Hello,

We sell above-ground pools and want a small suction pool cleaner to go with them. It should run on the pool's filter pump alone, through the hose, with no battery or cable. Our customers have pools up to 4.5 m long and 1.2 m deep. Their pumps draw 3.8 m³/h through the cleaner at 0.3 bar of suction. It should go over most of the floor within four hours, unattended.

It must sink by itself and stand upright when the pump stops. Return jets push these cleaners to one side, so the owner needs a way to alter its path by hand, and the setting must hold. Dirt over 3 mm should stay in the cleaner, which should hold at least 0.3 litres and be emptied without tools. If a leaf or the pool liner blocks the inlet, suction must stay below 0.6 bar.

People will snatch it out full of water, with a pull of 60 N, and tug the hose off with 150 N. Neither may break it. It lives in chlorinated water and full sun, and it mustn't scratch a vinyl liner.

The hose joints must fit the usual 38 mm pool hose taper, 39.4 mm narrowing to 37.4 mm over 30 mm. Dry, with its first length of hose, the cleaner should weigh no more than 1.5 kg. Without the hose it must fit a box of 700 x 240 x 240 mm inside.

We expect to sell 30,000 a year. This is a cheap product, and cost matters in every piece. We're a plastics moulder. Our moulds can have up to four side movements, and assembly is by hand at benches, with no welding equipment.

Please send us your proposal.

**Design reasoning**

**What the water offers**

The pump gives 3.8 m³/h, or 1.06 L/s. At 0.3 bar that is 30,000 Pa × 0.00106 m³/s = 32 W, the only supply. There is no motor, cable or sensor. The load cases are a 60 N snatch, a 150 N hose pull and a blocked inlet.

**Making it walk**

| Drive | At these limits | Verdict |
|---|---|---|
| Turbine and wheels | A 40 mm runner at 2 m/s turns at 955 rpm; 60 mm wheels at 3 m/min need 16 rpm, so 60:1 | Too many gears for a cheap product |
| Swinging flapper | Pivots run in sandy water | More pieces, and they wear |
| Rubber diaphragm | One piece, no pivot | Chosen |

The diaphragm is a silicone tube with a 2 mm wall, flattened to a throat of 12.4 x 38 mm. Fast water lowers the pressure there and the lips close. Twelve 2.4 mm vents bring the hose's suction to the chamber round it, which draws them open.

Behind it, a 25 mm bore conduit 215 mm long holds 0.106 kg of water at 2.15 m/s. Stopping that gives 0.23 N s toward the hose. A longer conduit pushes harder, but the box limits it.

The tube leans 26 degrees to the floor, so 0.20 N s goes forward and 0.10 N s lifts. At 45 degrees both would be 0.16. At 15 degrees the ballast would touch the floor; at 26 it clears by 38 mm.

With about 3 kg of cleaner and enclosed water, a pulse gives 0.07 m/s. Against an assumed 0.8 N of friction it slides about 9 mm. Saw-tooth channels under the soft foot resist the kick back as the flow restarts.

**Catching and emptying the dirt**

The basket sits before the diaphragm, so twigs over 2.3 mm thick can't reach the lips. It holds about 0.4 L. Its 118 slots are at most 2.3 mm wide and have about 4,900 mm² between them, so water passes at 0.22 m/s. A silicone flap over the throat keeps dirt in when the pump stops.

The compartment could open at the dome or the sole. A dome lid would carry the hose's pull through its latch. The sole carries none, and suction draws it shut: 0.06 N/mm² × π × 57.2² = 617 N at the 0.6 bar limit. Twelve ribs stiffen it. It swings on a 3 mm pin, and a sprung blade catches 1.5 mm under its front edge. The blade lets go toward the hose, so whatever the cleaner runs into presses it home.

**Staying upright, and steering**

About 85 cm³ of foam lifts 0.8 N, 80 mm above the tube's axis. Three steel plates, 63 g in all, pull 0.54 N in water, 68 mm below it, but the foam cushions beside them, about 21 cm³, take back 0.2 N. On its side the cleaner is righted by 0.8 × 80 + 0.34 × 68 = 87 N mm.

A sliding weight could steer, but needs its own track and lock. Instead the carrier tube, with float and ballast, turns in the neck 15 degrees each way. The handle bar's tongue lies in one of five notches under a hood on the dome. Pressing the bar frees it. Taller end stops keep the bayonet engaged until the bar is held right down.

**When the inlet blocks**

A sliding jacket shuts a ring of ports near the hose. Its spring presses with 16.1 N, and pool water acts on 361 mm² to the middle of the seat, so it opens at 0.45 bar. Ten ports about 5 mm wide, 280 mm² in all, would pass the whole flow at 3.8 m/s and lose about 0.2 bar at a discharge coefficient of 0.6. The suction could then reach 0.45 + 0.2 = 0.65 bar, and dirt that the basket stops would get in. So the collar has 28 slots, 11 mm long and at most 2.2 mm wide. They total about 615 mm², which cuts the loss to 0.2 × (280 / 615)² = 0.04 bar. A deflector on the jacket turns this water toward the hose, and the reaction helps hold it open.

**Snatches and tugs**

The 60 N acts on the bar 35 mm from its root. The hood holds the tongue and takes about 14 N, leaving 0.95 N m at the root. On a mean section of 24 x 4 mm that is 15 MPa. With a free tongue it would be 33 MPa, too near ASA's yield.

The 150 N runs through the spigot, bearing ring, collar, tapered tube, carrier, neck and dome. The two barbs that hold the collar bear hardest: 150 / (2 × 12 × 0.7) = 9 MPa. The bars between the collar's slots are at least 2.4 x 2.2 mm. If only the two beside each barb took the pull, they would bear 150 / (4 × 2.4 × 2.2) = 7 MPa. The strip of collar that each barb holds, 12.4 mm long and 3.4 x 2.9 mm in section, bends most: with free ends, 75 × 12.4 / 8 / (3.4 × 2.9² / 6) = 24 MPa. The neck's cement carries 0.16 MPa over 950 mm².

**Hose**

The leading section is 397 mm long; fifteen more like it follow. Each joint overlaps by 30 mm, so the run is about 5.9 m. The floor at the pool's far end is √(4.5² + 1.2²) = 4.7 m away. A swivel lets the cleaner turn without winding it up, and a sliding weight offsets the hose's lift.

**Thirty thousand a year**

Housings are ASA for sun and chlorine. Small working pieces are PP or PVC, since acetal doesn't last in chlorinated water.

| Pieces | Material | Process and what it asks |
|---|---|---|
| Base, dome, neck, sole | ASA | Injection moulding, up to four slides |
| Carrier tube, tapered tube, swivel collar | ASA | Injection moulding; tapered bores, four slides for the collar's slots |
| Four pod caps | ASA | Injection moulding; slides at the snap legs |
| Foot | TPU | Injection moulding; claws strip off the tool |
| Basket, diaphragm collar, retaining ring | PP | Injection moulding |
| Jacket, hose spigot, bearing ring | PVC | Injection moulding; no seam on the jacket's seat |
| Diaphragm, inlet flap | Silicone | Liquid moulding; strips off cores |
| Jacket seal, conduit gasket | Silicone | Pressed |
| Conduit; thrust washer | PP | Extruded and sawn; die cut |
| Hose | LDPE with a UV stabiliser | Blow moulded straight |
| Hose weight and its core | PP; stainless 316 | Moulded over sawn tube |
| Heel weights, ballast plates | Stainless 316 | Stamped flat |
| Regulator spring | Stainless 316 | Coiled |
| Float slices, cushions, sole seal | Foam | Die cut |

Bought: four 3.5 x 13 screws, one 3 x 40 grooved pin, and O-rings 53 x 2 and 57 x 2.

**At the bench, and at the pool**

1. Cement neck to dome, and dome to base. Screw in the heel weights.
2. Fit basket, sole and pin, then stretch on the foot.
3. Load foam and plates into the carrier and snap in the caps.
4. Snap on the tapered tube, feed in diaphragm and conduit, and press in the collar.
5. Add spring, jacket and swivel. Turn the tube into the neck, then push on the hose.

The owner peels off a worn foot by hand. The diaphragm comes out through the carrier's mouth once the tube is drawn from the neck. The hinge pin needs a punch, with the foot off.

**Check**

| Target | Verdict |
|---|---|
| 3.8 m³/h at 0.3 bar | To be tested; the beat, estimated at 4 to 5 Hz, is unproven |
| Floor in four hours | To be tested; 9 mm × 4.5 Hz is 2.4 m/min, or 576 m in all. The 58 mm mouth would sweep 33 m², for a floor of at most 20 m², but how much its path overlaps is unknown |
| Reach 4.5 m, 1.2 m deep | Met, 5.9 m for the 4.7 m needed, or about 5.4 m if suction shortens the folds by an estimated 9% |
| Sinks and stands | To be tested; estimated at 1.2 N in water, its line 35 mm inside the front pads |
| Path set by hand | Five locked settings; effect to be tested |
| Dirt over 3 mm kept | Met for dirt over 2.3 mm thick, both through the mouth and in bypass, whose slots are at most 2.2 mm wide, though thin flakes can slip through edgeways. Would you pay for a fine mesh in the basket, which stops flakes but clogs sooner? |
| 0.3 L, no tools | Met, about 0.4 L |
| Below 0.6 bar when blocked | To be tested; it opens at 0.45, and the ports add 0.04. The spring's 0.7 N/mm, over the 1.7 mm of lift that passes the flow, adds 0.03, so by calculation it is 0.45 + 0.04 + 0.03 = 0.52. The spring's tolerance, the drag of the jacket's seal and the loss in the narrow gallery behind the ports come on top and could use up the 0.08 left, so the suction with a blocked mouth is to be tested, and a softer spring fitted if it reaches 0.6 |
| 60 N and 150 N | By calculation 15 MPa at the bar's root, 9 MPa at the barbs, 7 MPa between the collar's slots and 24 MPa in its strips, where ASA yields at about 40 MPa; the snatch and the tug, as shocks on the whole cleaner, to be tested |
| Chlorine, sun, liner | To be tested; plain LDPE turns brittle in the sun, so the hose has a UV stabiliser. Standing, only the soft foot touches the liner; the latch's tip is 3.5 mm above it |
| 38 mm taper | Met, 39.4 to 37.4 mm over 30 mm on the spigot and the hose's male end |
| 1.5 kg | Met by estimate, 1.2 kg |
| Box | Met, 596 x 212 x 209 mm in 700 x 240 x 240 mm |
| Four side movements, no welding | Met: the swivel collar takes all four, and joints are snapped, pressed, screwed or cemented |
| Cheap | Not costed; moulds, material and bench time at 30,000 a year must be worked out before release |

Two trade-offs remain. The cemented head can't be taken apart, and the float and ballast are shut in for good.

design.py (build123d, millimetres) builds the pieces and their assembly, and ends with product, the parts list, where each made piece names the folder of its shop programs. Its other words: bodies: what moves as one, the first standing still; joins: how the copies of a body hold; joints: a tree, each at 0 in the pose drawn; after: joints that move first; holds_by: the pair that keeps a setting, or hand, or load; lifted: off the floor for this move; stops: copies that meet at the end of a range; springs: their two ends; order: each copy with the way it comes from, and how far; show: about six seconds of the product at work; stands: false if it is held, hung or bolted down; comes_out: pulls right out; tube: a soft hose that may be pinched shut; bends: pressed aside as the other moves; limbs: a latch, tab or flap that bends as part of its piece; yearly: how many are made in a year; spec: the ratings, loads, sizes and flows of such a product; turn: leaves its place by turning; balances: it walks, flies, swims or balances. Part 1 of 2:

FILE: design.py
"""Suction pool cleaner with a diaphragm drive, a pre-filter, a regulator and a float and weight that turn about its tube."""
import math

from build123d import *


# ---- The whole. Pieces of the head stand on the sole's floor (z up from it, x toward the heel);
# ---- pieces of the tube lie along z, which counts from the dome's centre toward the hose (x toward the float).
AXIS_Z = 90.5  # the tube's axis above the floor
LEAN = 26  # between tube and sole
WALL = 2.4

# ---- Foot
FOOT_R, FOOT_X, FOOT_UNDER, FOOT_EDGE, FOOT_TOP = 106, -8, 9, 10, 13
SOLE_X, WELL_R = -3, 77.1  # the well in the foot, in which the sole lies
PAD_R = (78.5, 96)  # the pads rise from the floor between these radii
HEEL_R = (90, 92.5)  # the lip on which the heel stands
CHANNELS = ((79, 31), (118, 35), (152, 29))  # bearing of the steep flank, length of the ramp
PAD_CORES, PAD_CORE_R, PAD_CORE_Z = ((93, 29), (129, 24), (161, 14)), 82.2, 6.5  # bearing, length
FOOT_LIP_T, FOOT_LIP_FOOT_R = 2, 96.5  # about the skirt's centre: the lip that is stretched round the base's brim
CLAWS, CLAW_W, CLAW_R = 8, 20, 86.8  # they reach from the lip over the brim
LATCH_BAY_X, LATCH_BAY_W, HINGE_BAY_X = -87, 26, 81.5

# ---- Base: heights of its shoulder's two edges, every 15 degrees from the heel to the neck
SKIRT_R, SKIRT_X, SKIRT_SLOPE = 86.6, -5, 0.3
CREASE = (28.5, 29, 32, 37, 43, 47, 45, 39.5, 35.5, 31.5, 28.5, 27, 26.5)
SHOULDER = (39, 39.5, 41, 45.5, 53, 61, 59, 53, 47.5, 42, 36, 31.5, 29.5)
SHOULDER_R, SHOULDER_BEVEL = 68, 1.2
GRIP_BEARING, GRIP_W, GRIP_R, GRIP_Z = 73, 20, 69.3, 47  # the finger notch in each ear
SOCKET_R, LEDGE_R, LEDGE_Z, RIM_Z = 65.4, 55.3, 21.5, 24
SEAT_R, SEAT_Z, GROOVE_Z = 57.2, 15.15, 15.3  # the wall that presses on the sole's seal, and the top of the seal's groove
BRIM_R, BRIM_T = 89.4, 2.2
RIM_GROOVE_R, RIM_GROOVE_H = (61.2, 62.8), 3  # the wall inside the dome's rim
RIB_BEARINGS, RIB_T, RIB_LEG_R = (31, 73, 125, 160), 1.3, 77  # outside this radius the ribs stand on the foot
AIR_VENTS, AIR_VENT_W, AIR_VENT_R = ((0, 29.5), (25, 31), (61, 43), (85, 48), (128, 36)), 3, 69.2  # bearing and floor, at the top of each cell
SCREW_BEARINGS, SCREW_R, SCREW_L, SCREW_HOLE_D, BOSS_D, PILOT_D = RIB_BEARINGS[:2], 69.8, 13, 3.8, 7, 2.8
HEEL_WEIGHT_R, HEEL_WEIGHT_ARC, HEEL_WEIGHT_T, HEEL_WEIGHTS = (61.5, 76.2), 68, 2.5, 2  # so many on each side

# ---- Dome
DOME_R, DOME_Z, DOME_OVER_AXIS = 65, 47, 11
CHEEK_BEARING, CHEEK = 122, ((66.5, 52), (49.5, 82), (49, 100))  # section of the hollow on each side of the neck
CREST_X, CREST_W, CREST_RISE, CREST_AIM = (-13, 45.5), 24, 7.5, 100
BLEED_D = 2  # lets the air out of the crown, and takes under 1% of the flow
HOOD_R, HOOD_S = (61.9, 64), (33, 52)  # about the tube's axis: the hood under which the handle bar ends
TRIM, TRIM_STEP = 15, 7.5  # float and weight are set so far each way, in such steps
TOOTH_R, END_STOP_R, END_STOP_T, NOTCH_PLAY = 60.5, 59, 3.4, 0.15  # the teeth under the hood, and the taller stop at each end of their row

# ---- Neck
NECK_END, NECK_R = 80, 32.2
OUTLET_R, OUTLET_Z, CEMENT = 29.3, 60.8, 0.04  # the neck's spigot in the dome, and its play
SEAL_BORE_R, GUIDE_BORE_R, BORE_STEP = 28.2, 28.8, 66.5
WINDOW_S, LUG_R, LUG_W, RELEASE = (68.5, 72.5), 30.3, 10, 30  # bayonet; it lets go at this angle, beyond the hood's end stop
CURL, CURL_Y = ((-80, 14.5), (-70, 15.8, 20), (-61.5, 22.5, 1), (-63.4, 25.1, 1), (-71, 19.1, 17), (-80, 17.8)), 31

# ---- Sole, flap and basket
SOLE_R, SOLE_Z = 75.3, (10, 12.5)
MOUTH_X, MOUTH_R, MOUTH_FLAT, DISH_R, DISH_DEPTH = -5, 29, 24, 38, 1.5
THROAT_R, THROAT_Z, THROAT_WALL, THROAT_BEAD = 19.2, (36, 44), 2.2, (22, 2)
SEAL_R, SEAL_T = (55.8, 60.8), 4
SOLE_RIBS, SOLE_RIB_T, SOLE_RIB_SLOPE = 12, 1.3, 0.3  # they bear the suction when the mouth is blocked
HINGE_X, HINGE_Z, KNUCKLE_R, KNUCKLE_Y, LUG_T, EYE_R, PIN_D, PIN_L = 76.5, 8.9, 3.6, 17.1, 2.6, 3.8, 3, 40
STRAP_T, STRAP_Y = 4.5, 29  # the plate's thickened heel, between knuckle and bows: it bears a hand that pushes the open sole on
BOW_R, BOW_Z, BOW_BEARING = (74, 78.8), 6, 43  # the raised rim of the sole's heel, on each side of the hinge
SOLE_CLEAR, SOLE_OPEN = 110, 145  # clear of the basket, it meets the soft heel; the rest is the heel's give
LATCH_X, LATCH_Y, LATCH_Z, LATCH_T = -74.6, 11, (3.5, 25.2), 1.5  # its rear face, half width, tip and root
CATCH_Z, LATCH_BITE, LATCH_PLAY = 11.4, 1.5, 0.3  # its barb under the sole's edge
FINGER_X, FINGER_Y = (-66, -60), 19  # the ramp of the finger well behind the latch
FLAP_T, FLAP_SLEEVE, FLAP_STRAP, FLAP_GRIP_R = 2, (-6.5, -0.4), 18, 21.05  # the sleeve ends under the throat's rim
FLAP_BAND_X, FLAP_BAND_T, FLAP_OPEN = (7, 17), 1, 55  # the band that bends, by 7% when wide open
TIERS = ((54.8, 21.3, 50, 48), (45.5, 50, 71, 40), (34.5, 71, 88, 30))  # radius, from, to, slots
BASKET_WALL, BASKET_DRAFT, SLOT_W = 1.8, 3, 2

# ---- Carrier tube, in side view: x along the tube (toward the head), then height above its axis, then a corner's radius
TUBE_TIP, TUBE_END, ARM_S = 60, 238.2, 215.3
TUBE_R, TUBE_BORE_R, MOUTH_BORE_R, REAR_SPIGOT_R = (29.3, 30.2), (26.2, 27.7), 24.8, 30.25
CORD, NECK_RING_S, NECK_RING_D, REAR_RING_S, REAR_RING_D = 2, 63.4, 53, 233.5, 57
BARB_S, BARB_R, BARB_W, LAND_R = (221, 226), 31.8, 12, 30.85
ARM_T, WEB_T, ARM_DRAFT = 3.7, 2.4, 1.5
FLOAT_POD = ((-183, 118, 3), (-217, 109.8, 110), (-243, 85.6, 3), (-192, 35.6, 3), (-153.6, 79.3, 3))
BALLAST_POD = ((-214, -85, 4), (-200, -91, 22), (-185, -89.5, 3), (-167, -58.3, 3), (-ARM_S, -38.5, 3))
LEDGE_H, BAR_H, BAR_Y = (14.3, 18), (57.5, 61.8), 12
TONGUE_S, TONGUE_W = (48.7, 44.5), 5.4  # the bar's tip, below and above
ARMS = (
    *FLOAT_POD[:3], (-218, 61.1, 1), (-ARM_S, 37, 40), (-ARM_S, -38.5, 200), *BALLAST_POD[:3],
    (-125, LEDGE_H[0], 28), (-NECK_END - 0.3, LEDGE_H[0]), (-NECK_END - 0.3, LEDGE_H[1]), (-168.8, LEDGE_H[1], 44), (-189.5, 38.4, 1),
    (-156, 76.5, 1), (-141.6, BAR_H[0], 22), (-TONGUE_S[0], BAR_H[0], 0.5), (-TONGUE_S[1], BAR_H[1]), (-140, BAR_H[1], 18),
)
BAY = ((-215.3, 59.3, 0.5), (-212.3, 37, 40), (-211.6, 0), (-211.6, -40, 1.2), (-170.4, -56.9, 1.2), (-134, 6.2, 20), (-121.5, LEDGE_H[0], 0.6), (-170.3, LEDGE_H[0], 48))
GUSSET = ((-181, 27.8), (-137, 28.4), (-159, 33, 45), (-176, 55), (-191, 38))
FLOAT_Y, FLOAT_FLARE, BALLAST_Y, BALLAST_FLARE = 22.5, 6, 20, 10  # half width of each pod at its tip, and how it widens toward the tube
ARM_Y, LEDGE_Y = 32, 30
LEDGE_WAIST = ((-132, ARM_Y), (-106, 25, 40), (-92, 25, 20), (-NECK_END + 2, 29))  # in plan: the ledges run out into the tube, and rise again toward the neck
CAP_INSET, CAP_T, CAP_FLANGE, DISH_INSET = 2.5, 1.7, 2, (5, 7.8)
GATE_CORNER = 2  # each cap's corner at the gate, whose scar must clear the rebate
LEG_INSET, LEG_W, LEG_SHIFT, LEG_BARB, CATCH_W = 6.4, 6.4, 4.2, 0.7, 16
# Flooded through its vents, the cleaner weighs 1.2 N, and that weight's line lies 35 inside the front pads: it sinks gently and stands.
SLICES, SLICE_T, PLATES, PLATE_T, CUSHION_T = 3, 10, 3, 3, 12

# ---- Diaphragm and conduit
RUBBER_T, DIAPHRAGM_FLANGE_R, WAIST_S, CUFF_S = 2, 27, 92, (176, 196)
LIPS = ((WAIST_S, 14, 14), (104, 12.5, 15), (120, 8.5, 17.8), (136, 6.2, 19), (152, 8.5, 17.2), (165, 11.6, 13.8), (CUFF_S[0] - 3, 12.5, 12.5))  # place, half gap, half width
CONDUIT_D, CONDUIT_WALL = 28, 1.5
GASKET_T, GASKET_L, GASKET_BEAD, RAMPS = 1, 8, 1.1, 6
CLAMP_S = (184, 192)

# ---- Tapered tube, regulator and swivel
SOCKET_S, TAPER_SOCKET_R, TAPER_R, TAPER_FLANGE_S, TAPER_FLANGE_R = (215.6, 241), 33, (27.5, 22.6), (426.5, 430), 26.3
CONDUIT_SOCKET_R, CONDUIT_SOCKET_L = (15.6, 17.1), 10
BULKHEAD_S, VENTS, VENT_D, VENT_R = (392, 394.3), 12, 2.4, 18.6  # the vents set the beat, 4 to 5 Hz
JACKET_BORE_R, JACKET_S, JACKET_LIFT, TAPER_END = 20.1, (427, 439), 5, 438.5
DEFLECTOR_R, DEFLECTOR_L = 14, 3  # on the jacket's face, inside the collar's hub
LIP_SEAL_R, LIP_SEAL_S = (18.2, 20.65), (434.3, 436.5)
SNAP_R, SNAP_S, SNAP_BARB = 22.3, (433, 437), 0.85
SPRING_D, SPRING_WIRE, SPRING_COILS, SPRING_FREE = 36, 1.8, 3.25, 61.5
SPRING_SEAT_S = 433
COLLAR_S, COLLAR_R, COLLAR_BAND_R, COLLAR_BAND_S = (430, 458.5), (24.7, 24.3), (25.9, 25.3), (432.5, 436)
PORT_S, PORT_W, PORTS, PORT_PITCH = (441.5, 452.5), 2.3, 7, 12  # so many for each of the mould's four slides; no wider than the basket's slots
HUB_R, COLLAR_WEB = (16.75, 18.6), 2.2
JOURNAL_R, JOURNAL_TIP, BEAD_S, BEAD_H, BORE_R = 14.5, 445, 448.5, 0.4, 12.5
WASHER_T, SHROUD_R, SHROUD_END = 1, (21.3, 23.6), 473

# ---- Hose: the leading section. Spigot and male end are the taper of 38 mm pool hose. Sixteen such sections make 5.85 m, and the other fifteen are left out
HOSE_S, HOSE_TAPER_R, HOSE_TAPER_L, CUFF_WALL, CUFF_GRIP = 462, (19.7, 18.7), 30, 1.1, 0.4
CREST_R, HOSE_PITCH, HOSE_RINGS = 21.5, 6.2, 54
ROOT_R, HOSE_WALL = 17, 0.9  # deep folds keep the hose supple, so that it doesn't lever the cleaner off its foot, and round under suction
WEIGHT_S, WEIGHT_R = (627.2, 650.2), 23.9
WEIGHT_LIP_R, WEIGHT_LIP_L, CORE_D, CORE_WALL, CORE_L = 21.2, 4.2, 46, 1.4, 18

ALONG = Rot(0, -90, 0)  # lays a piece of the tube along -x
AXIS = Pos(0, 0, AXIS_Z)
TUBE = AXIS * ALONG
HEAD = Pos(0, 0, AXIS_Z + DOME_OVER_AXIS) * Rot(0, -LEAN, 0) * Pos(0, 0, -DOME_Z)
TUBE_ON_HEAD = HEAD.inverse() * TUBE
SIDE = Plane.XZ.location  # lays a side view's z toward the near side


def tan(degrees):
    return math.tan(math.radians(degrees))


def polar(radius, degrees, x=0):
    return x + radius * math.cos(math.radians(degrees)), radius * math.sin(math.radians(degrees))


def both_sides(bearings):
    return sorted({way * bearing for bearing in bearings for way in (1, -1)})


def turns(corners):
    """For each corner: its place, its radius, the ways in and out, and the angle by which the outline turns left there."""
    points = [Vector(*corner[:2]) for corner in corners]
    for k, corner in enumerate(corners):
        a, b = (points[k] - points[k - 1]).normalized(), (points[(k + 1) % len(points)] - points[k]).normalized()
        yield points[k], corner[2] if len(corner) > 2 else 0, a, b, math.atan2(a.cross(b).Z, a.dot(b))


def inset(corners, by, least=0.4):
    """The corners of an anticlockwise outline, moved inward."""
    moved = []
    for point, radius, a, b, turn in turns(corners):
        point += Vector(-a.Y - b.Y, a.X + b.X) * (by / (1 + a.dot(b)))
        moved.append((point.X, point.Y, radius and max(radius - math.copysign(1, turn) * by, least)))
    return moved


def outline(corners):
    """A closed wire through corners (x, y) or (x, y, radius)."""
    rows, edges = list(turns(corners)), []
    legs = [radius * math.tan(abs(turn) / 2) for _, radius, _, _, turn in rows]
    for k in range(len(rows)):  # where two radii would overlap, the longer gives way
        over = legs[k] + legs[k - 1] + 0.05 - (rows[k][0] - rows[k - 1][0]).length
        if over > 0 and legs[k] + legs[k - 1]:
            legs[k if legs[k] > legs[k - 1] else k - 1] -= over
    bends = [(point - a * leg, point + b * leg, a) for (point, _, a, b, _), leg in zip(rows, legs)]
    for (start, end, way), following in zip(bends, bends[1:] + bends[:1]):
        if (end - start).length > 1e-6:
            edges.append(Edge.make_tangent_arc(start, way, end))
        edges.append(Edge.make_line(end, following[0]))
    return Wire(edges)


def oblong(x0, x1, y0, y1, radius=0):
    return (x0, y0, radius), (x1, y0, radius), (x1, y1, radius), (x0, y1, radius)


def revolved(corners, x=0):
    """A section (radius, z) turned about the z axis, which stands at x."""
    with BuildPart() as part:
        with BuildSketch(Plane.XZ):
            add(Face(outline(corners)))
        revolve(axis=Axis.Z)
    return Pos(x, 0) * part.part


def extruded(corners, start, end, plane=Plane.XY):
    with BuildPart() as part:
        with BuildSketch(plane.offset(min(start, end))):
            add(Face(outline(corners)))
        extrude(amount=abs(end - start), dir=plane.z_dir)
    return part.part


def drafted(corners, start, end, draft, both=False):
    """An outline at z = start that narrows by draft on its way to end; with both, to either side."""
    far = outline(inset(corners, abs(end - start) * tan(draft)))
    wires = [Pos(0, 0, start) * outline(corners), Pos(0, 0, end) * far]
    return Solid.make_loft([Pos(0, 0, 2 * start - end) * far] * both + wires, ruled=True)


def ring(radii, heights):
    return revolved(oblong(*radii, *heights))


def screw_places():
    return [polar(SCREW_R, bearing) for bearing in both_sides(SCREW_BEARINGS)]


# ---------------------------------------------------------------- Head
def foot_treads():
    """The pads in front and the lip of the heel, parted by saw-tooth channels that let the foot slip forward only."""
    top, parting = FOOT_UNDER + 0.5, CHANNELS[0][0] - 1
    heel_side = extruded([(SOLE_X, 0), polar(150, -parting, SOLE_X), (150, -150), (150, 150), polar(150, parting, SOLE_X)], -1, FOOT_TOP)
    with BuildPart() as heel:
        with BuildSketch():
            Circle(HEEL_R[1])
        with BuildSketch(Plane.XY.offset(top)), Locations((FOOT_X, 0)):
            Circle(FOOT_R - 1.5)
        loft(ruled=True)
        add(revolved([(0, -1), (HEEL_R[0], -1), (HEEL_R[0] - 1, FOOT_TOP), (0, FOOT_TOP)]), mode=Mode.SUBTRACT)
        add(heel_side, mode=Mode.INTERSECT)
    with BuildPart() as treads:
        add(revolved([(WELL_R - 5, 0), (PAD_R[0], 0), (PAD_R[1], top), (WELL_R - 5, top)], SOLE_X))
        add(heel_side, mode=Mode.SUBTRACT)
        add(heel.part)
        for bearing, ramp in CHANNELS:
            tooth = extruded([(0.5, -1), (-0.3, top + 0.5), (-2.5, top + 0.5), (-ramp - 3, -1)], 55, 120, Plane.YZ)
            channel = Pos(SOLE_X, 0) * Rot(0, 0, bearing) * tooth
            add([channel, channel.mirror(Plane.XZ)], mode=Mode.SUBTRACT)
    return treads.part


def bow_sector(y, bearing):
    return [(50, y), (95, y), polar(100, bearing, SOLE_X), polar(60, bearing, SOLE_X)]


def bow_bay(more=0):
    """The foot's room for the bows of the sole."""
    radius = BOW_R[1] + 1 + more
    half = revolved([(0, FOOT_UNDER - 1), (radius + 0.2, FOOT_UNDER - 1), (radius, FOOT_TOP), (0, FOOT_TOP)], SOLE_X) & drafted(bow_sector(10, BOW_BEARING + 1 + more), FOOT_UNDER - 1, FOOT_TOP, 2)
    return [half, half.mirror(Plane.XZ)]


def make_foot():
    with BuildPart() as foot:
        add(revolved([(0, FOOT_UNDER), (PAD_R[1], FOOT_UNDER), (FOOT_R - 0.8, FOOT_EDGE - 0.6), (FOOT_R, FOOT_EDGE), (FOOT_R - 0.1, FOOT_TOP - 1.3), (FOOT_R - 0.5, FOOT_TOP - 0.4), (FOOT_R - 1.5, FOOT_TOP), (0, FOOT_TOP)], FOOT_X))
        add(foot_treads())
        # A lip round the base's brim, with claws that are stretched over it and peel off by hand
        bore, under, top = BRIM_R + 0.05, FOOT_TOP + BRIM_T, FOOT_TOP + BRIM_T + FOOT_LIP_T
        add(revolved([
            (bore, FOOT_TOP - 1), (FOOT_LIP_FOOT_R, FOOT_TOP - 1), (FOOT_LIP_FOOT_R, FOOT_TOP), (bore + FOOT_LIP_T + 0.6, FOOT_TOP + 1), (bore + FOOT_LIP_T, top, 1.2), (bore + 0.1, top),
        ], SKIRT_X))
        claw = revolved([(CLAW_R, under), (bore + 0.5, under), (bore + 0.5, top), (CLAW_R + 1.2, top), (CLAW_R, under + 0.8)]) & drafted(oblong(80, 95, -CLAW_W / 2, CLAW_W / 2), under, top, 5)
        with Locations((SKIRT_X, 0)), PolarLocations(0, CLAWS, 180 / CLAWS):
            add(claw)
        add(revolved([(0, -1), (WELL_R + 0.4, -1), (WELL_R, FOOT_TOP), (0, FOOT_TOP)], SOLE_X), mode=Mode.SUBTRACT)
        # Bays for the sole's hinge, and for the latch to swing into
        hinge = KNUCKLE_Y + LUG_T + 1.6
        add(bow_bay(), mode=Mode.SUBTRACT)
        add(drafted(oblong(60, HINGE_BAY_X, -hinge, hinge, 2), FOOT_UNDER - 1, FOOT_TOP, 2), mode=Mode.SUBTRACT)
        add(drafted(oblong(LATCH_BAY_X, -70, -LATCH_BAY_W / 2, LATCH_BAY_W / 2, 3), -1, FOOT_UNDER - 0.5, 4), mode=Mode.SUBTRACT)
        # The pads are cored from above, under the skirt
        for bearing, length in PAD_CORES:
            core = drafted(oblong(PAD_CORE_R - 2, PAD_CORE_R + 2, -length / 2, length / 2, 1.5), FOOT_TOP + 0.1, PAD_CORE_Z, 3)
            add([Pos(SOLE_X, 0) * Rot(0, 0, way * bearing) * core for way in (1, -1)], mode=Mode.SUBTRACT)
    return foot.part


def skirt_radius(z):
    return SKIRT_R - SKIRT_SLOPE * (z - FOOT_TOP)


def wavy(rows, x=0):
    """A closed curve about the head through rows (radius, z), given for one side."""
    rows = [*rows, *rows[-2:0:-1]]
    points = [Vector(*polar(radius, k * 360 / len(rows), x), z) for k, (radius, z) in enumerate(rows)]
    return Wire([Edge.make_spline(points, periodic=True, parameters=list(range(len(rows) + 1)))])


def base_body(wall=0):
    """Skirt and shoulder as a solid; with a wall, the room under them."""
    level = lambda radius, z, x=0: wavy([(radius, z)] * len(CREASE), x)
    crease, top, inner = [], [], []
    for k, (low, high) in enumerate(zip(CREASE, SHOULDER)):
        run = skirt_radius(low) + polar(SKIRT_X, k * 180 / (len(CREASE) - 1))[0] - SHOULDER_R
        slope = (high - SHOULDER_BEVEL - low) / run
        roof = lambda inward: low + slope * inward - wall * math.hypot(1, slope)
        crease.append((skirt_radius(roof(wall)) - wall, roof(wall)))
        top.append((SHOULDER_R + 0.75 * wall, roof(run - 0.75 * wall)))
        inner.append((SOCKET_R - 1, top[-1][1] if wall else high))
    bottom = FOOT_TOP - bool(wall)
    return Solid.make_loft([level(skirt_radius(bottom) - wall, bottom, SKIRT_X), wavy(crease, SKIRT_X), wavy(top), wavy(inner), level(50, RIM_Z + 1)], ruled=True)


def grip_notches(wall=0):
    notch = drafted([(GRIP_R - wall, -GRIP_W / 2 + 2 - wall, 1), (85, -GRIP_W / 2 - 6 - wall, 1), (85, GRIP_W / 2 + 6 + wall, 1), (GRIP_R - wall, GRIP_W / 2 - 2 + wall, 1)], GRIP_Z - wall, 70, -2)
    return [Rot(0, 0, way * GRIP_BEARING) * notch for way in (1, -1)]


def air_vents():
    """Slots beside the dome, by which the cells under the shoulder flood"""
    slot = lambda floor: drafted(oblong(SOCKET_R - 2, AIR_VENT_R, -AIR_VENT_W / 2, AIR_VENT_W / 2), floor, 65, -1)
    return [Rot(0, 0, side) * slot(floor) for bearing, floor in AIR_VENTS for side in both_sides([bearing])]


def latch_window():
    """Through the shoulder, under the neck: it forms the latch's barb and vents the foremost cell"""
    x0, x1, rise = LATCH_X, LATCH_X + LATCH_PLAY + LATCH_BITE + 0.2, 30
    return drafted(oblong(x0, x1, -LATCH_Y - 0.3, LATCH_Y + 0.3), CATCH_Z, CATCH_Z + rise, -0.6)


def latch():
    """A blade that hangs from the shoulder. It lets go toward the hose, so what the cleaner runs into only presses it home."""
    (tip, root), front, barb = LATCH_Z, LATCH_X - LATCH_T, LATCH_X + LATCH_PLAY + LATCH_BITE
    lean = lambda z: (CATCH_Z - z) * tan(0.6)
    side = [
        (front + lean(tip), tip, 0.6), (LATCH_X - 0.1, tip, 0.6), (LATCH_X, tip + 2.5), (barb, CATCH_Z - 0.8), (barb, CATCH_Z), (LATCH_X, CATCH_Z),
        (LATCH_X + lean(root + 1), root + 1), (front - 1.5, root + 1), (front - 1.5, root), (front + lean(root), root - 0.4, 0.8),
    ]
    return extruded(side, -LATCH_Y - 1, LATCH_Y + 1, Plane.XZ) & drafted(oblong(-90, -60, -LATCH_Y, LATCH_Y), tip - 1, root + 2, -0.6)


def hinge_lugs():
    """Each runs up into the gutter as a rib"""
    x0, x1, bottom, y = HINGE_X - EYE_R, HINGE_X + EYE_R, HINGE_Z - EYE_R, KNUCKLE_Y + 0.3
    side = [(x0, bottom, EYE_R - 0.1), (x1, bottom, EYE_R - 0.1), (x1 + 0.3, FOOT_TOP + 1), (x1 - 2.6, FOOT_TOP + 1), (x0 + 0.5, 28.6), (SOCKET_R, 35.5), (SOCKET_R - 2, 35.5), (SOCKET_R - 2, LEDGE_Z + 0.3), (x0 - 1, FOOT_TOP + 2)]
    lug = extruded(side, -30, 30, Plane.XZ) & drafted(oblong(50, 90, y, y + LUG_T), HINGE_Z - EYE_R - 1, 40, -0.5)
    return [lug, lug.mirror(Plane.XZ)]


def make_base():
    # The gutter between skirt and socket, with its ribs and bosses left standing
    with BuildPart() as gutter:
        add(base_body(WALL))
        add(revolved([(0, LEDGE_Z), (SOCKET_R + 2.2, LEDGE_Z), (SOCKET_R + 2.7, 70), (0, 70)]), mode=Mode.SUBTRACT)
        add(grip_notches(WALL), mode=Mode.SUBTRACT)
        rib = drafted(oblong(SOCKET_R, 95, -RIB_T / 2, RIB_T / 2), FOOT_TOP + 0.2, 60, -0.5)
        rib -= revolved([(0, 0), (RIB_LEG_R + 0.4, 0), (RIB_LEG_R, LEDGE_Z + 0.3), (0, LEDGE_Z + 0.3)])
        stay = rib - Pos(SCREW_R, 0) * ring((0, BOSS_D / 2 - 1), (0, 70))  # it ends in the boss's wall, clear of the pilot hole
        add([Rot(0, 0, bearing) * (stay if abs(bearing) in SCREW_BEARINGS else rib) for bearing in both_sides(RIB_BEARINGS)], mode=Mode.SUBTRACT)
        z0, z1, bore, boss = LEDGE_Z, 60, PILOT_D / 2, BOSS_D / 2
        with Locations(*screw_places()):
            add(revolved([(bore + 0.4, z0), (boss, z0), (boss + 0.4, z1), (bore - 0.4, z1), (bore, z0 + 0.4)]), mode=Mode.SUBTRACT)
    with BuildPart() as base:
        add(base_body())
        add(grip_notches(), mode=Mode.SUBTRACT)
        add(gutter.part, mode=Mode.SUBTRACT)
        # The brim on which the foot sits
        add(revolved([(SKIRT_R - 1.5, FOOT_TOP), (BRIM_R, FOOT_TOP), (BRIM_R - 0.1, FOOT_TOP + BRIM_T, 0.6), (SKIRT_R - 1.5, FOOT_TOP + BRIM_T)], SKIRT_X))
        add(hinge_lugs())
        with Locations(Pos(HINGE_X, 0, HINGE_Z) * Rot(90, 0, 0)):
            bore, end = PIN_D / 2 + 0.1, KNUCKLE_Y + LUG_T + 0.5
            add(revolved([(0, -end), (bore + 0.4, -end), (bore, 0.5 - end), (bore, end - 0.5), (bore + 0.4, end), (0, end)]), mode=Mode.SUBTRACT)
        add(latch_window(), mode=Mode.SUBTRACT)
        add(latch())
        # The dome's socket with the groove for its rim, and the seat for the sole's seal
        (inner, outer), top = RIM_GROOVE_R, RIM_Z + RIM_GROOVE_H
        add(revolved([
            (0, 0), (LEDGE_R + 0.5, 0), (LEDGE_R + 0.5, LEDGE_Z), (LEDGE_R, LEDGE_Z + 0.5), (LEDGE_R, RIM_Z), (inner, RIM_Z), (inner + 0.1, top), (outer - 0.55, top),
            (outer - 0.05, top - 0.6), (outer, RIM_Z), (SOCKET_R, RIM_Z), (SOCKET_R + 0.5, 70), (0, 70),
        ]), mode=Mode.SUBTRACT)
        add(revolved([(SEAT_R + 0.15, SEAT_Z), (SEAT_R + WALL - 0.15, SEAT_Z), (SEAT_R + WALL, LEDGE_Z + 1), (SEAT_R, LEDGE_Z + 1)]))
        add(air_vents(), mode=Mode.SUBTRACT)
    return base.part


def heel_weight_outline():
    """An arc about the head's centre, with its middle on the x axis."""
    (inner, outer), half = HEEL_WEIGHT_R, HEEL_WEIGHT_ARC / 2
    bow = lambda radius, way: [(*polar(radius / math.cos(math.radians(half / 2 - 1.5)), way * side * (half / 2 - 1.5)), radius - 0.5) for side in (-1, 1)]
    return [(*polar(outer, -half), 1.5), *bow(outer, 1), (*polar(outer, half), 1.5), (*polar(inner, half), 1.5), *bow(inner, -1), (*polar(inner, -half), 1.5)]


def heel_weight_holes():
    return [polar(SCREW_R, way * (SCREW_BEARINGS[1] - SCREW_BEARINGS[0]) / 2) for way in (1, -1)]


def make_heel_weight():
    """Sinks the head, and keeps the line of the cleaner's weight within its foot"""
    with BuildPart() as weight:
        with BuildSketch():
            add(Face(outline(heel_weight_outline())))
            with Locations(*heel_weight_holes()):
                Circle(SCREW_HOLE_D / 2, mode=Mode.SUBTRACT)
        extrude(amount=HEEL_WEIGHT_T)
    return weight.part


def dome_blank(wall=0):
    radius, bottom = DOME_R - wall, RIM_Z - bool(wall)
    with BuildPart() as blank:
        with BuildSketch(Plane.XZ):
            with BuildLine():
                Polyline((0, DOME_Z + radius), (0, bottom), (radius + 0.3, bottom), (radius, DOME_Z))
                RadiusArc((radius, DOME_Z), (0, DOME_Z + radius), -radius)
            make_face()
        revolve(axis=Axis.Z)
    return blank.part


def dome_body(wall=0):
    """The dome with its cheeks and its crest as a solid; with a wall, the room in it."""
    with BuildPart() as crest:
        with Locations(Pos(polar(CREST_RISE, 90 - CREST_AIM)[0], 0, DOME_Z + polar(CREST_RISE, 90 - CREST_AIM)[1]) * Rot(90, 0, -90)):
            Sphere(DOME_R - wall)
        plan = [(CREST_X[0], -CREST_W / 2, 5), (CREST_X[1], -CREST_W / 2, 11), (CREST_X[1], CREST_W / 2, 11), (CREST_X[0], CREST_W / 2, 5)]
        add(drafted(inset(plan, wall), 85, 120, 7), mode=Mode.INTERSECT)
    with BuildPart() as body:
        add(dome_blank(wall))
        cheek = extruded(inset([CHEEK[0], (90, CHEEK[0][1]), (90, CHEEK[2][1]), CHEEK[2], (*CHEEK[1], 3)], -wall), -40, 40, Plane.XZ)
        add([Rot(0, 0, way * CHEEK_BEARING) * cheek for way in (1, -1)], mode=Mode.SUBTRACT)
        add(crest.part)
    return body.part


def dome_hood():
    """Holds the handle bar's tongue in one of five notches, and holds it down when the cleaner is lifted by the bar."""
    (floor, top), (s0, s1) = HOOD_R, HOOD_S
    half = TONGUE_W / 2 + NOTCH_PLAY
    notches = [polar(BAR_H[1], k * TRIM_STEP - TRIM)[1] for k in range(round(2 * TRIM / TRIM_STEP) + 1)]
    stop, side = notches[-1] + half, notches[-1] + half + END_STOP_T
    across = lambda y0, y1: drafted(oblong(40, 70, y0, y1), s1, s0, 0.7)
    with BuildPart() as hood:
        add(revolved([(END_STOP_R, s0), (top + 1.5, s0), (top, s1, 0.6), (END_STOP_R, s1)]))
        add(TUBE_ON_HEAD.inverse() * drafted(oblong(-60, 20, -side, side), 100, 125, 1), mode=Mode.INTERSECT)
        add(ring((0, TOOTH_R), HOOD_S) & across(notches[0], notches[-1]), mode=Mode.SUBTRACT)
        add([ring((0, floor), HOOD_S) & across(y - half, y + half) for y in notches], mode=Mode.SUBTRACT)
        # From outside, the tongue rides over an end stop on a ramp
        height = lambda radius, y: math.sqrt(radius**2 - y**2)
        ramp = extruded([(50, stop + 1), (height(END_STOP_R, stop + 1), stop + 1), (height(floor, side), side + 0.2), (50, side + 0.2)], s0, s1)
        add([ramp, ramp.mirror(Plane.XZ)], mode=Mode.SUBTRACT)
    return hood.part


def dome_outlet(play=0):
    """The way for the neck's spigot, in the head's frame: its roof runs along the tube, and its floor along the sole"""
    radius = OUTLET_R - play
    along_tube = revolved([(0, 45), (radius - 0.15, 45), (radius + 0.15, 66), (0, 66)])
    along_sole = revolved([(0, 30), (radius - 0.3, 30), (radius + 0.2, 70), (0, 70)])
    return TUBE_ON_HEAD * along_tube + Pos(0, 0, OUTLET_Z) * ALONG * (along_sole & extruded(oblong(-40, 12, -40, 40), 0, 80))


def make_dome():
    with BuildPart() as dome:
        add(dome_body())
        add(TUBE_ON_HEAD * dome_hood())
        add(dome_body(WALL), mode=Mode.SUBTRACT)
        add(dome_outlet(), mode=Mode.SUBTRACT)
        with Locations((0, 0, DOME_Z + DOME_R)):
            Cylinder(BLEED_D / 2, 3 * WALL, mode=Mode.SUBTRACT)
    return dome.part


def bayonet_window(reach=36):
    """The upper of the neck's two windows; a lug meets its flank at the angle of release"""
    corner = math.degrees(math.asin(LUG_W / 2 / LUG_R))
    y0, y1 = polar(LUG_R, -TRIM - 2 - corner)[1], polar(LUG_R, RELEASE + corner)[1] + 0.05
    return Plane.YZ * drafted(oblong(y0, y1, *WINDOW_S), 20, reach, -0.6)


def neck_bore():
    with BuildPart() as bore:
        add(revolved([(0, 40), (SEAL_BORE_R - 0.15, 40), (SEAL_BORE_R + 0.05, BORE_STEP - 1), (GUIDE_BORE_R, BORE_STEP + 1), (GUIDE_BORE_R + 0.12, NECK_END - 0.3), (GUIDE_BORE_R + 0.4, NECK_END), (0, NECK_END)]))
        way_in = drafted(oblong(-NECK_R, NECK_R, -LUG_W / 2 - 0.3, LUG_W / 2 + 0.3), WINDOW_S[1] - 1, NECK_END + 1, -1)
        add(Rot(0, 0, RELEASE) * way_in & revolved([(0, BORE_STEP), (LUG_R + 0.2, BORE_STEP), (LUG_R + 0.35, NECK_END + 1), (0, NECK_END + 1)]))
    return bore.part


def make_neck():
    """The tube's socket. Its saddle and its spigot are solvent-cemented to the dome over 950 mm2."""
    from_head = TUBE_ON_HEAD.inverse()
    with BuildPart() as neck:
        add(revolved([(0, 45), (NECK_R, 45), (NECK_R, NECK_END, 0.8), (0, NECK_END)]))
        add(from_head * (dome_blank() - dome_outlet(CEMENT)), mode=Mode.SUBTRACT)
        add(from_head * dome_blank(WALL), mode=Mode.SUBTRACT)
        # A lead-in on the spigot, and a bevel that takes the cement's bead
        inside, outside = from_head * dome_blank(WALL - 0.1), from_head * dome_blank(-0.1)
        radius = lambda edge: math.hypot((edge @ 0.5).X, (edge @ 0.5).Y)
        chamfer([edge for edge in neck.edges() if radius(edge) > OUTLET_R - 0.3 and inside.is_inside(edge @ 0.5)], 0.5)
        chamfer([edge for edge in neck.edges() if radius(edge) > NECK_R - 0.05 and outside.is_inside(edge @ 0.5)], 0.3)
        # The tube's ledges curl up here; in line with them, float and weight stand upright
        add(ALONG.inverse() * SIDE * drafted(CURL, 0, CURL_Y, 0.6, both=True))
        add(neck_bore(), mode=Mode.SUBTRACT)
        with PolarLocations(0, 2):
            add(bayonet_window(), mode=Mode.SUBTRACT)
    return neck.part


def throat(wall=0):
    """The way from the mouth into the basket, flat on its heel side; with a wall, its outside."""
    low, high = SOLE_Z[0] - (not wall), THROAT_Z[1] + (not wall)
    knee = SOLE_Z[1] + DISH_DEPTH + 0.5
    lean = 0.1 if wall else -0.2
    with BuildPart() as funnel:
        add(revolved([(0, low), (MOUTH_R + wall - lean, low), (MOUTH_R + wall, knee), (THROAT_R + wall + 0.15, THROAT_Z[0]), (THROAT_R + wall, high), (0, high)], MOUTH_X))
        flat = MOUTH_X + MOUTH_FLAT + wall
        add(extruded([(flat - lean, low), (flat, knee), (flat - 4, THROAT_Z[0]), (50, THROAT_Z[0]), (50, low)], -40, 40, Plane.XZ), mode=Mode.SUBTRACT)
    return funnel.part


def make_sole():
    (z0, z1), edge, lip = SOLE_Z, LATCH_X + LATCH_PLAY, CATCH_Z
    with BuildPart() as sole:
        add(revolved([(0, z0), (SOLE_R, z0, 1), (SOLE_R, z1), (0, z1)], SOLE_X))
        add(revolved([(0, z1), (DISH_R + 2.5, z1), (DISH_R, z1 + DISH_DEPTH), (0, z1 + DISH_DEPTH)], MOUTH_X))
        add(revolved([(0, z0), (DISH_R + 1, z0), (DISH_R - 1.5, z0 + DISH_DEPTH), (0, z0 + DISH_DEPTH)], MOUTH_X), mode=Mode.SUBTRACT)
        add(throat(THROAT_WALL))
        # Ribs, a bead that keeps the flap on, and the groove of the seal
        near, far = THROAT_R - 6, SEAL_R[0] - 1
        rib = extruded([(near, z1 - 0.5), (far, z1 - 0.5), (far, GROOVE_Z - 1.3), (near, GROOVE_Z - 0.5 + (far - near) * SOLE_RIB_SLOPE)], -2, 2, Plane.XZ)
        with PolarLocations(0, SOLE_RIBS, 180 / SOLE_RIBS):
            add(rib & drafted(oblong(0, 60, -SOLE_RIB_T / 2 - 0.1, SOLE_RIB_T / 2 + 0.1), z0, THROAT_Z[0], 0.5))
        add(throat(), mode=Mode.SUBTRACT)
        rim, (bead_r, bead_h) = THROAT_Z[1], THROAT_BEAD
        add(revolved([(THROAT_R + 1, rim - bead_h), (bead_r, rim - bead_h), (bead_r - 0.05, rim - 1), (bead_r - 0.5, rim), (THROAT_R + 1, rim)], MOUTH_X))
        add(ring((SEAL_R[0] - 1.7, SEAL_R[0] - 0.1), (z1, GROOVE_Z)))
        add(ring((SEAL_R[1] + 0.7, SEAL_R[1] + 2.2), (z1, GROOVE_Z)))
        # Hinge: a strap that ends in a knuckle
        strap = extruded([(SEAL_R[0], z0), (HINGE_X, z0), (HINGE_X, z1), (HINGE_X - 4, z0 + STRAP_T), (SEAL_R[0], z0 + STRAP_T)], -KNUCKLE_Y, KNUCKLE_Y, Plane.XZ)
        heel = revolved([(0, z1 - 1), (SOLE_R - 0.2, z1 - 1), (SOLE_R - 0.2, z1), (SOLE_R - 1.2, z0 + STRAP_T), (0, z0 + STRAP_T)], SOLE_X)
        add(strap + (heel & extruded(oblong(0, HINGE_X, -STRAP_Y, STRAP_Y), z0, GROOVE_Z)) - ring((0, SEAL_R[1] + 1.5), (0, GROOVE_Z)))
        with Locations(Pos(HINGE_X, 0, HINGE_Z) * Rot(90, 0, 0)):
            Cylinder(KNUCKLE_R, 2 * KNUCKLE_Y)
            mouth = [(PIN_D / 2, KNUCKLE_Y - 0.4), (PIN_D / 2 + 0.3, KNUCKLE_Y), (0, KNUCKLE_Y)]
            add(revolved([*mouth, *[(radius, -y) for radius, y in mouth[::-1]]]), mode=Mode.SUBTRACT)
        inner, outer = BOW_R
        bow = revolved([(inner + 0.3, BOW_Z, 1), (outer - 0.3, BOW_Z, 1), (outer, z1), (inner - 0.2, z1)], SOLE_X) & drafted(bow_sector(KNUCKLE_Y + LUG_T + 1, BOW_BEARING), z1, BOW_Z, 2)
        add([bow, bow.mirror(Plane.XZ)])
        # A finger well, whose front edge lies on the latch's barb and is bevelled to ride over it
        add(extruded([(edge, z1 - 0.5), (FINGER_X[0] + 3, z1 - 0.5), (FINGER_X[0], lip + 2.3), (edge + 0.9, lip + 2.3), (edge, z1)], -FINGER_Y - 1.5, FINGER_Y + 1.5, Plane.XZ))
        add(extruded([(-90, z0), (FINGER_X[1], z0), (FINGER_X[0], lip), (-90, lip)], -FINGER_Y, FINGER_Y, Plane.XZ), mode=Mode.SUBTRACT)
        add(extruded(oblong(-90, edge, -30, 30), z0, z1), mode=Mode.SUBTRACT)
    return sole.part


def make_sole_seal():
    """Self-adhesive sponge rubber, squeezed by a third"""
    with BuildPart() as seal:
        with BuildSketch():
            Circle(SEAL_R[1])
            Circle(SEAL_R[0], mode=Mode.SUBTRACT)
        extrude(amount=SEAL_T)
    return seal.part


def make_inlet_flap():
    """A sleeve that is stretched over the throat and grips under its bead, and a lid that bends in a thin band clear of its strap's corners"""
    groove, ledge, (x0, x1) = THROAT_BEAD[0] + 0.05, -THROAT_BEAD[1] - 0.05, FLAP_BAND_X
    low, high = FLAP_SLEEVE
    with BuildPart() as flap:
        add(revolved([(FLAP_GRIP_R, low), (FLAP_GRIP_R + FLAP_T, low), (groove + FLAP_T, high), (groove, high), (groove, ledge), (FLAP_GRIP_R, ledge)]))
        add(revolved([(0, 0), (FLAP_GRIP_R - 0.3, 0), (FLAP_GRIP_R - 0.5, FLAP_T, 0.8), (0, FLAP_T)]))
        strap = revolved([(0, 0), (groove, 0), (groove, high), (groove + FLAP_T - 0.3, high), (groove + FLAP_T - 0.5, FLAP_T, 0.8), (0, FLAP_T)])
        add(strap & extruded(oblong(x0, 30, -FLAP_STRAP / 2, FLAP_STRAP / 2), high, FLAP_T))
        add(extruded([(x0 - 2, FLAP_T + 1), (x0, FLAP_BAND_T, 1.5), (x1, FLAP_BAND_T, 1.5), (x1 + 2, FLAP_T + 1)], -30, 30, Plane.XZ), mode=Mode.SUBTRACT)
    return flap.part


def basket_steps(wall=0):
    """The corners of the basket's tiers, from the rim up; with a wall, those of its inside."""
    corners = []
    for k, (radius, low, high, _) in enumerate(TIERS):
        corners += [(radius - wall, low - wall * bool(k), 0.8 * bool(k)), (radius - wall - (high - low) * tan(BASKET_DRAFT), high - wall, 0.8)]
    return [*corners, (0, TIERS[-1][2] - wall)]


def make_basket():
    """The pre-filter: a stepped bowl over the throat, with slots in its risers"""
    radius, flange, foot = TIERS[0][0], TIERS[0][1], GROOVE_Z + 0.1
    with BuildPart() as basket:
        rim = [(radius - BASKET_WALL + 0.2, foot), (radius + 0.1, foot), (radius + 0.2, flange - 2), (SEAT_R - 0.3, flange - 2), (SEAT_R - 0.3, flange)]
        add(revolved([*rim, *basket_steps(), *basket_steps(BASKET_WALL)[::-1]]))
        for radius, low, high, slots in TIERS:
            with BuildSketch(Plane.XY.offset(high + 0.5)), PolarLocations(radius - 2, slots):
                Rectangle(6.4, SLOT_W + 0.3)
            extrude(amount=low + 2.5 - high, taper=0.6, mode=Mode.SUBTRACT, clean=False)
    return basket.part


# ---------------------------------------------------------------- Carrier tube, float and ballast
def pod_centre(pod):
    return sum(pod[k][0] for k in (0, 2, 3, 4)) / 4, sum(pod[k][1] for k in (0, 2, 3, 4)) / 4


def centred(pod):
    x, y = pod_centre(pod)
    return [(corner[0] - x, corner[1] - y, corner[2]) for corner in pod]


def pod_place(pod):
    return SIDE * Pos(*pod_centre(pod))


def pod_width(pod, height):
    if pod is FLOAT_POD:
        return FLOAT_Y + (pod[0][1] - height) * tan(FLOAT_FLARE)
    return BALLAST_Y + (height - pod[1][1]) * tan(BALLAST_FLARE)


def pod_face(pod):
    """Where the near face of a pod lies, about the pod's centre."""
    flare = -FLOAT_FLARE if pod is FLOAT_POD else BALLAST_FLARE
    return Pos(0, 0, pod_width(pod, pod_centre(pod)[1])) * Rot(flare, 0, 0)


def pod_walls(pod):
    """The middles of two opposite walls of a pod: x along the wall, y inward."""
    corners = centred(pod)
    return [Pos((a[0] + b[0]) / 2, (a[1] + b[1]) / 2) * Rot(0, 0, math.degrees(math.atan2(b[1] - a[1], b[0] - a[0]))) for a, b in ((corners[2], corners[3]), (corners[4], corners[0]))]


def pod_hollow(pod):
    """The way through a pod, with a rebate for each cap and two catches in the middle."""
    with BuildPart() as rebate:
        add(extruded(inset(centred(pod), CAP_INSET, 0.8), 0, 40))
        add(pod_face(pod) * extruded(oblong(-60, 60, -60, 60), -CAP_FLANGE, 5), mode=Mode.INTERSECT)
    with BuildPart() as hollow:
        add(drafted(inset(centred(pod), ARM_T, 0.6), 0, 33, -0.8, both=True))
        add([rebate.part, rebate.part.mirror(Plane.XY)])
        with Locations(*pod_walls(pod)):
            add(extruded(oblong(-CATCH_W / 2, CATCH_W / 2, 0, LEG_INSET - 0.1, 0.5), -WEB_T / 2, WEB_T / 2), mode=Mode.SUBTRACT)
    return hollow.part


def ring_groove(place, bore, rim):
    """Corners of the groove for an O-ring, which a bore squeezes by a fifth."""
    root, half = bore - 0.8 * CORD, 0.65 * CORD
    return [(rim, place - half - 0.1), (root, place - half), (root, place + half), (rim, place + half + 0.1)]


def tube_bore():
    return revolved([(0, TUBE_TIP - 1), (MOUTH_BORE_R, TUBE_TIP - 1), (MOUTH_BORE_R, WINDOW_S[0]), (TUBE_BORE_R[0], WINDOW_S[1]), (TUBE_BORE_R[1], TUBE_END + 1), (0, TUBE_END + 1)])


def make_carrier_tube():
    """The lower tube with the arms of float and ballast and the handle bar; x along the tube, z toward the float."""
    near = [(pod_width(FLOAT_POD, 125), 125), (pod_width(FLOAT_POD, 30), 30, 30), (LEDGE_Y, 16, 20), (ARM_Y, 3, 20), (pod_width(BALLAST_POD, -23), -23, 40), (pod_width(BALLAST_POD, -96), -96)]
    with BuildPart() as tube:
        seal, guide = SEAL_BORE_R - 0.15, GUIDE_BORE_R - 0.15
        add(revolved([
            (0, TUBE_TIP), (seal - 0.6, TUBE_TIP), (seal, TUBE_TIP + 0.6), *ring_groove(NECK_RING_S, SEAL_BORE_R, seal), (seal, BORE_STEP - 0.6), (guide, BORE_STEP + 1.4),
            (guide, NECK_END), (TUBE_R[0], NECK_END + 0.3), (TUBE_R[1], ARM_S - 1), (LAND_R, ARM_S + 1), (LAND_R, BARB_S[1] + 0.5), (REAR_SPIGOT_R, BARB_S[1] + 2.5),
            *ring_groove(REAR_RING_S, REAR_SPIGOT_R + 0.15, REAR_SPIGOT_R), (REAR_SPIGOT_R, TUBE_END - 1), (REAR_SPIGOT_R - 0.6, TUBE_END), (0, TUBE_END),
        ]))
        # The lugs of the bayonet, and the barbs that hold the tapered tube
        lugs = revolved([(guide - 1, WINDOW_S[0] + 0.2), (LUG_R, WINDOW_S[0] + 0.3, 0.4), (LUG_R, WINDOW_S[1] - 0.2), (guide - 1, WINDOW_S[1] - 0.1)])
        barbs = revolved([(REAR_SPIGOT_R - 1, BARB_S[0]), (BARB_R, BARB_S[0] + 0.05), (BARB_R, BARB_S[0] + 1), (LAND_R - 0.2, BARB_S[1]), (REAR_SPIGOT_R - 1, BARB_S[1])])
        for band, width in ((lugs, LUG_W), (barbs, BARB_W)):
            add(band & extruded(oblong(-40, 40, -width / 2, width / 2), 0, TUBE_END))
    with BuildPart() as carrier:
        add(SIDE * drafted(ARMS, 0, 33, ARM_DRAFT, both=True))
        add(extruded([*near, *[(-y, *rest) for y, *rest in near[::-1]]], -260, 0, Plane.YZ), mode=Mode.INTERSECT)
        waist = extruded([(-146, ARM_Y - 2), (-128, BAR_Y, 25), (-30, BAR_Y), (-30, 40), (-146, 40)], 48, 78)
        bay = SIDE * drafted(BAY, WEB_T / 2, 34, -0.8)
        add([waist, waist.mirror(Plane.XZ), bay, bay.mirror(Plane.XZ)], mode=Mode.SUBTRACT)
        ledge = extruded([*LEDGE_WAIST, (LEDGE_WAIST[-1][0], 40), (LEDGE_WAIST[0][0], 40)], -20, 25)
        # The bar ends in a tongue, which springs up into a notch of the dome's hood
        shoulder = extruded([(-HOOD_S[1] - 1.2, 20), (-HOOD_S[1] - 0.8, TONGUE_W / 2, 0.6), (-30, TONGUE_W / 2), (-30, 20)], 48, 78)
        add([ledge, ledge.mirror(Plane.XZ), shoulder, shoulder.mirror(Plane.XZ)], mode=Mode.SUBTRACT)
        add([pod_place(pod) * pod_hollow(pod) for pod in (FLOAT_POD, BALLAST_POD)], mode=Mode.SUBTRACT)
        add(SIDE * extruded(GUSSET, -WALL / 2, WALL / 2))
        add(ALONG * tube.part)
        add(ALONG * tube_bore(), mode=Mode.SUBTRACT)
    return carrier.part


def cap_floor(pod):
    return SLICES * SLICE_T / 2 if pod is FLOAT_POD else PLATES * PLATE_T / 2 + CUSHION_T


def leg_strip(wall, side):
    """The strip along x in which a cap's leg stands at a wall."""
    middle = (wall * Pos(side * LEG_SHIFT, LEG_INSET + CAP_T / 2)).position.Y
    half = LEG_W / 2 * abs(Plane(wall).x_dir.Y) + 0.2
    return drafted(oblong(-100, 100, middle - half, middle + half), 35, -7, 0.6)

def cap(pod, side):
    """A dished cap with two snap legs; side is 1 for the near one and -1 for the far one, whose legs pass the other's."""
    corners, face, floor = centred(pod), pod_face(pod), cap_floor(pod)
    corner = 9 if pod is FLOAT_POD else 2
    wire = lambda by, least: outline(inset(corners, by, least))
    flange, gated = inset(corners, CAP_INSET + 0.15, 0.8), 2 if pod is FLOAT_POD else 3
    flange[gated] = (*flange[gated][:2], GATE_CORNER)
    with BuildPart() as piece:
        add(extruded(flange, 0, 40))
        add(face * extruded(oblong(-60, 60, -60, 60), -CAP_FLANGE, 0), mode=Mode.INTERSECT)
        add(Solid.make_loft([Pos(0, 0, floor) * wire(LEG_INSET - 0.2, corner + 1), face * Pos(0, 0, -CAP_FLANGE) * wire(ARM_T, 1.5)], ruled=True))
        add(Solid.make_loft([Pos(0, 0, floor + CAP_T) * wire(DISH_INSET[1], corner), face * wire(DISH_INSET[0], 1)], ruled=True), mode=Mode.SUBTRACT)
        # Snap legs
        y, catch = LEG_INSET, -WEB_T / 2
        leg = [(y, floor), (y + 0.05, catch - 0.05), (y - LEG_BARB, catch - 0.05), (y - LEG_BARB, catch - 1.1), (y + 0.4, catch - 4), (y + 1.4, catch - 4), (y + CAP_T, floor)]
        for wall in pod_walls(pod):
            add(wall * extruded(leg, -CATCH_W, CATCH_W, Plane.YZ) & leg_strip(wall, side))
        if side < 0:
            mirror(about=Plane.XY, mode=Mode.REPLACE)
    return piece.part


def make_near_float_cap():
    return cap(FLOAT_POD, 1)


def make_far_float_cap():
    return cap(FLOAT_POD, -1)


def make_near_ballast_cap():
    return cap(BALLAST_POD, 1)


def make_far_ballast_cap():
    return cap(BALLAST_POD, -1)


def filling(pod):
    """The outline of what fills a pod, notched for the caps' legs"""
    edge, floor, half = ARM_T + 0.3, LEG_INSET + CAP_T + 1, CATCH_W / 2 + 0.6
    corners = inset(centred(pod), edge, 2)
    notches = [[(*tuple((wall * Pos(x, y)).position)[:2], 1.5) for x, y in ((-half - 1, edge), (-half, floor), (half, floor), (half + 1, edge))] for wall in pod_walls(pod)]
    return [*corners[:3], *notches[0], *corners[3:], *notches[1]]


def make_float_slice():
    with BuildPart() as float_slice:
        with BuildSketch():
            add(Face(outline(filling(FLOAT_POD))))
        extrude(amount=SLICE_T)
    return float_slice.part


def make_ballast_plate():
    with BuildPart() as plate:
        with BuildSketch():
            add(Face(outline(filling(BALLAST_POD))))
        extrude(amount=PLATE_T)
    return plate.part


def make_ballast_cushion():
    """Takes up the plates' tolerance, and keeps them from rattling"""
    with BuildPart() as cushion:
        with BuildSketch():
            add(Face(outline(filling(BALLAST_POD))))
        extrude(amount=CUSHION_T)
    return cushion.part


# ---------------------------------------------------------------- The drive
def diaphragm_lips(wall=0):
    with BuildPart() as lips:
        for place, gap, width in LIPS:
            with BuildSketch(Plane.XY.offset(place)):
                with BuildLine():
                    Spline(*[(polar(gap + wall, angle)[0], polar(width + wall, angle)[1]) for angle in range(0, 360, 15)], periodic=True)
                make_face()
        loft()
    return lips.part


def make_diaphragm():
    """A rubber tube, flat in the middle: the flow draws its lips shut, and the suction round it draws them open."""
    t, plug, cuff = RUBBER_T, MOUTH_BORE_R + 0.1, CONDUIT_D / 2 - 0.1
    waist, (outlet_s, outlet) = LIPS[0][1], LIPS[-1][:2]
    with BuildPart() as diaphragm:
        add(diaphragm_lips(t))
        add(diaphragm_lips(), mode=Mode.SUBTRACT)
        add(revolved([
            (plug - t, TUBE_TIP - t), (DIAPHRAGM_FLANGE_R, TUBE_TIP - t), (DIAPHRAGM_FLANGE_R, TUBE_TIP), (plug, TUBE_TIP), (plug, WINDOW_S[0] + 1, 4),
            (waist + t + 0.1, WAIST_S - 5, 8), (waist + t + 0.1, WAIST_S + 0.5), (waist - 0.1, WAIST_S + 0.5), (waist - 0.1, WAIST_S - 5.5, 10), (plug - t, WINDOW_S[0] + 0.5, 2),
        ]))
        add(revolved([
            (outlet - 0.1, outlet_s - 0.5), (outlet + t + 0.2, outlet_s - 0.5), (cuff + t, CUFF_S[0]), (cuff + t, CLAMP_S[0] - 3.5), (cuff + t + 1.3, CLAMP_S[0] - 2),
            (cuff + t + 1.3, CLAMP_S[0]), (cuff + t, CLAMP_S[0]), (cuff + t, CLAMP_S[1] + 0.2), (cuff + t + 0.5, CLAMP_S[1] + 0.4), (cuff + t - 0.5, CUFF_S[1]),
            (cuff + 0.6, CUFF_S[1]), (cuff, CUFF_S[1] - 1), (cuff, CUFF_S[0]), (outlet - 0.1, CUFF_S[0]),
        ]))
    return diaphragm.part


def make_diaphragm_collar():
    """Spreads the diaphragm's inlet in the mouth of the carrier tube."""
    face, spread = TUBE_TIP - RUBBER_T, MOUTH_BORE_R - 0.77 * RUBBER_T
    with BuildPart() as collar:
        add(revolved([
            (spread - 1.9, face - 2, 1.5), (DIAPHRAGM_FLANGE_R + 0.3, face - 2), (DIAPHRAGM_FLANGE_R + 0.3, face), (spread + 0.05, face),
            (spread - 0.05, WINDOW_S[0] - 2), (spread - 0.7, WINDOW_S[0] - 0.5), (spread - 2.1, WINDOW_S[0] - 0.5),
        ]))
    return collar.part


def make_retaining_ring():
    """Squeezes the diaphragm's cuff onto the conduit."""
    bore, (s0, s1) = CONDUIT_D / 2 + 0.85 * RUBBER_T, CLAMP_S
    with BuildPart() as clamp:
        add(revolved([(bore + 0.6, s0), (bore + 2.1, s0), (bore + 2, s1, 0.5), (bore - 0.05, s1), (bore + 0.05, s0 + 1)]))
    return clamp.part


def make_conduit():
    with BuildPart() as conduit:
        with BuildSketch():
            Circle(CONDUIT_D / 2)
            Circle(CONDUIT_D / 2 - CONDUIT_WALL, mode=Mode.SUBTRACT)
        extrude(amount=BULKHEAD_S[0] - GASKET_T - CUFF_S[0])
    return conduit.part


def make_conduit_gasket():
    """A cap that is stretched over the conduit's end. Its nose finds the socket, and its bead, squeezed by a quarter, seals there."""
    grip, end = CONDUIT_D / 2 - 0.1, BULKHEAD_S[0]
    skin, start, bead = CONDUIT_D / 2 + GASKET_T, end - GASKET_L, end - GASKET_L + 2
    with BuildPart() as gasket:
        add(revolved([
            (grip + 0.5, start), (skin, start), (skin, bead - 1), (skin + GASKET_BEAD, bead - 0.2), (skin + GASKET_BEAD, bead + 0.2), (skin, bead + 2.2), (skin, end - 1.2), (skin - 0.8, end),
            (BORE_R, end), (BORE_R, end - GASKET_T), (grip, end - GASKET_T), (grip, start + 0.8),
        ]))
    return gasket.part


# ---------------------------------------------------------------- Tapered tube, regulator, swivel and hose
def socket_bore():
    """Corners of the tapered tube's socket from its floor outward: it widens, so that the O-ring passes the windows untouched"""
    return [(REAR_SPIGOT_R + 0.1, TUBE_END + 0.3), (REAR_SPIGOT_R + 0.2, BARB_S[1] + 4), (LAND_R + 0.1, BARB_S[1] + 1.5), (LAND_R + 0.22, SOCKET_S[0] + 1.2)]
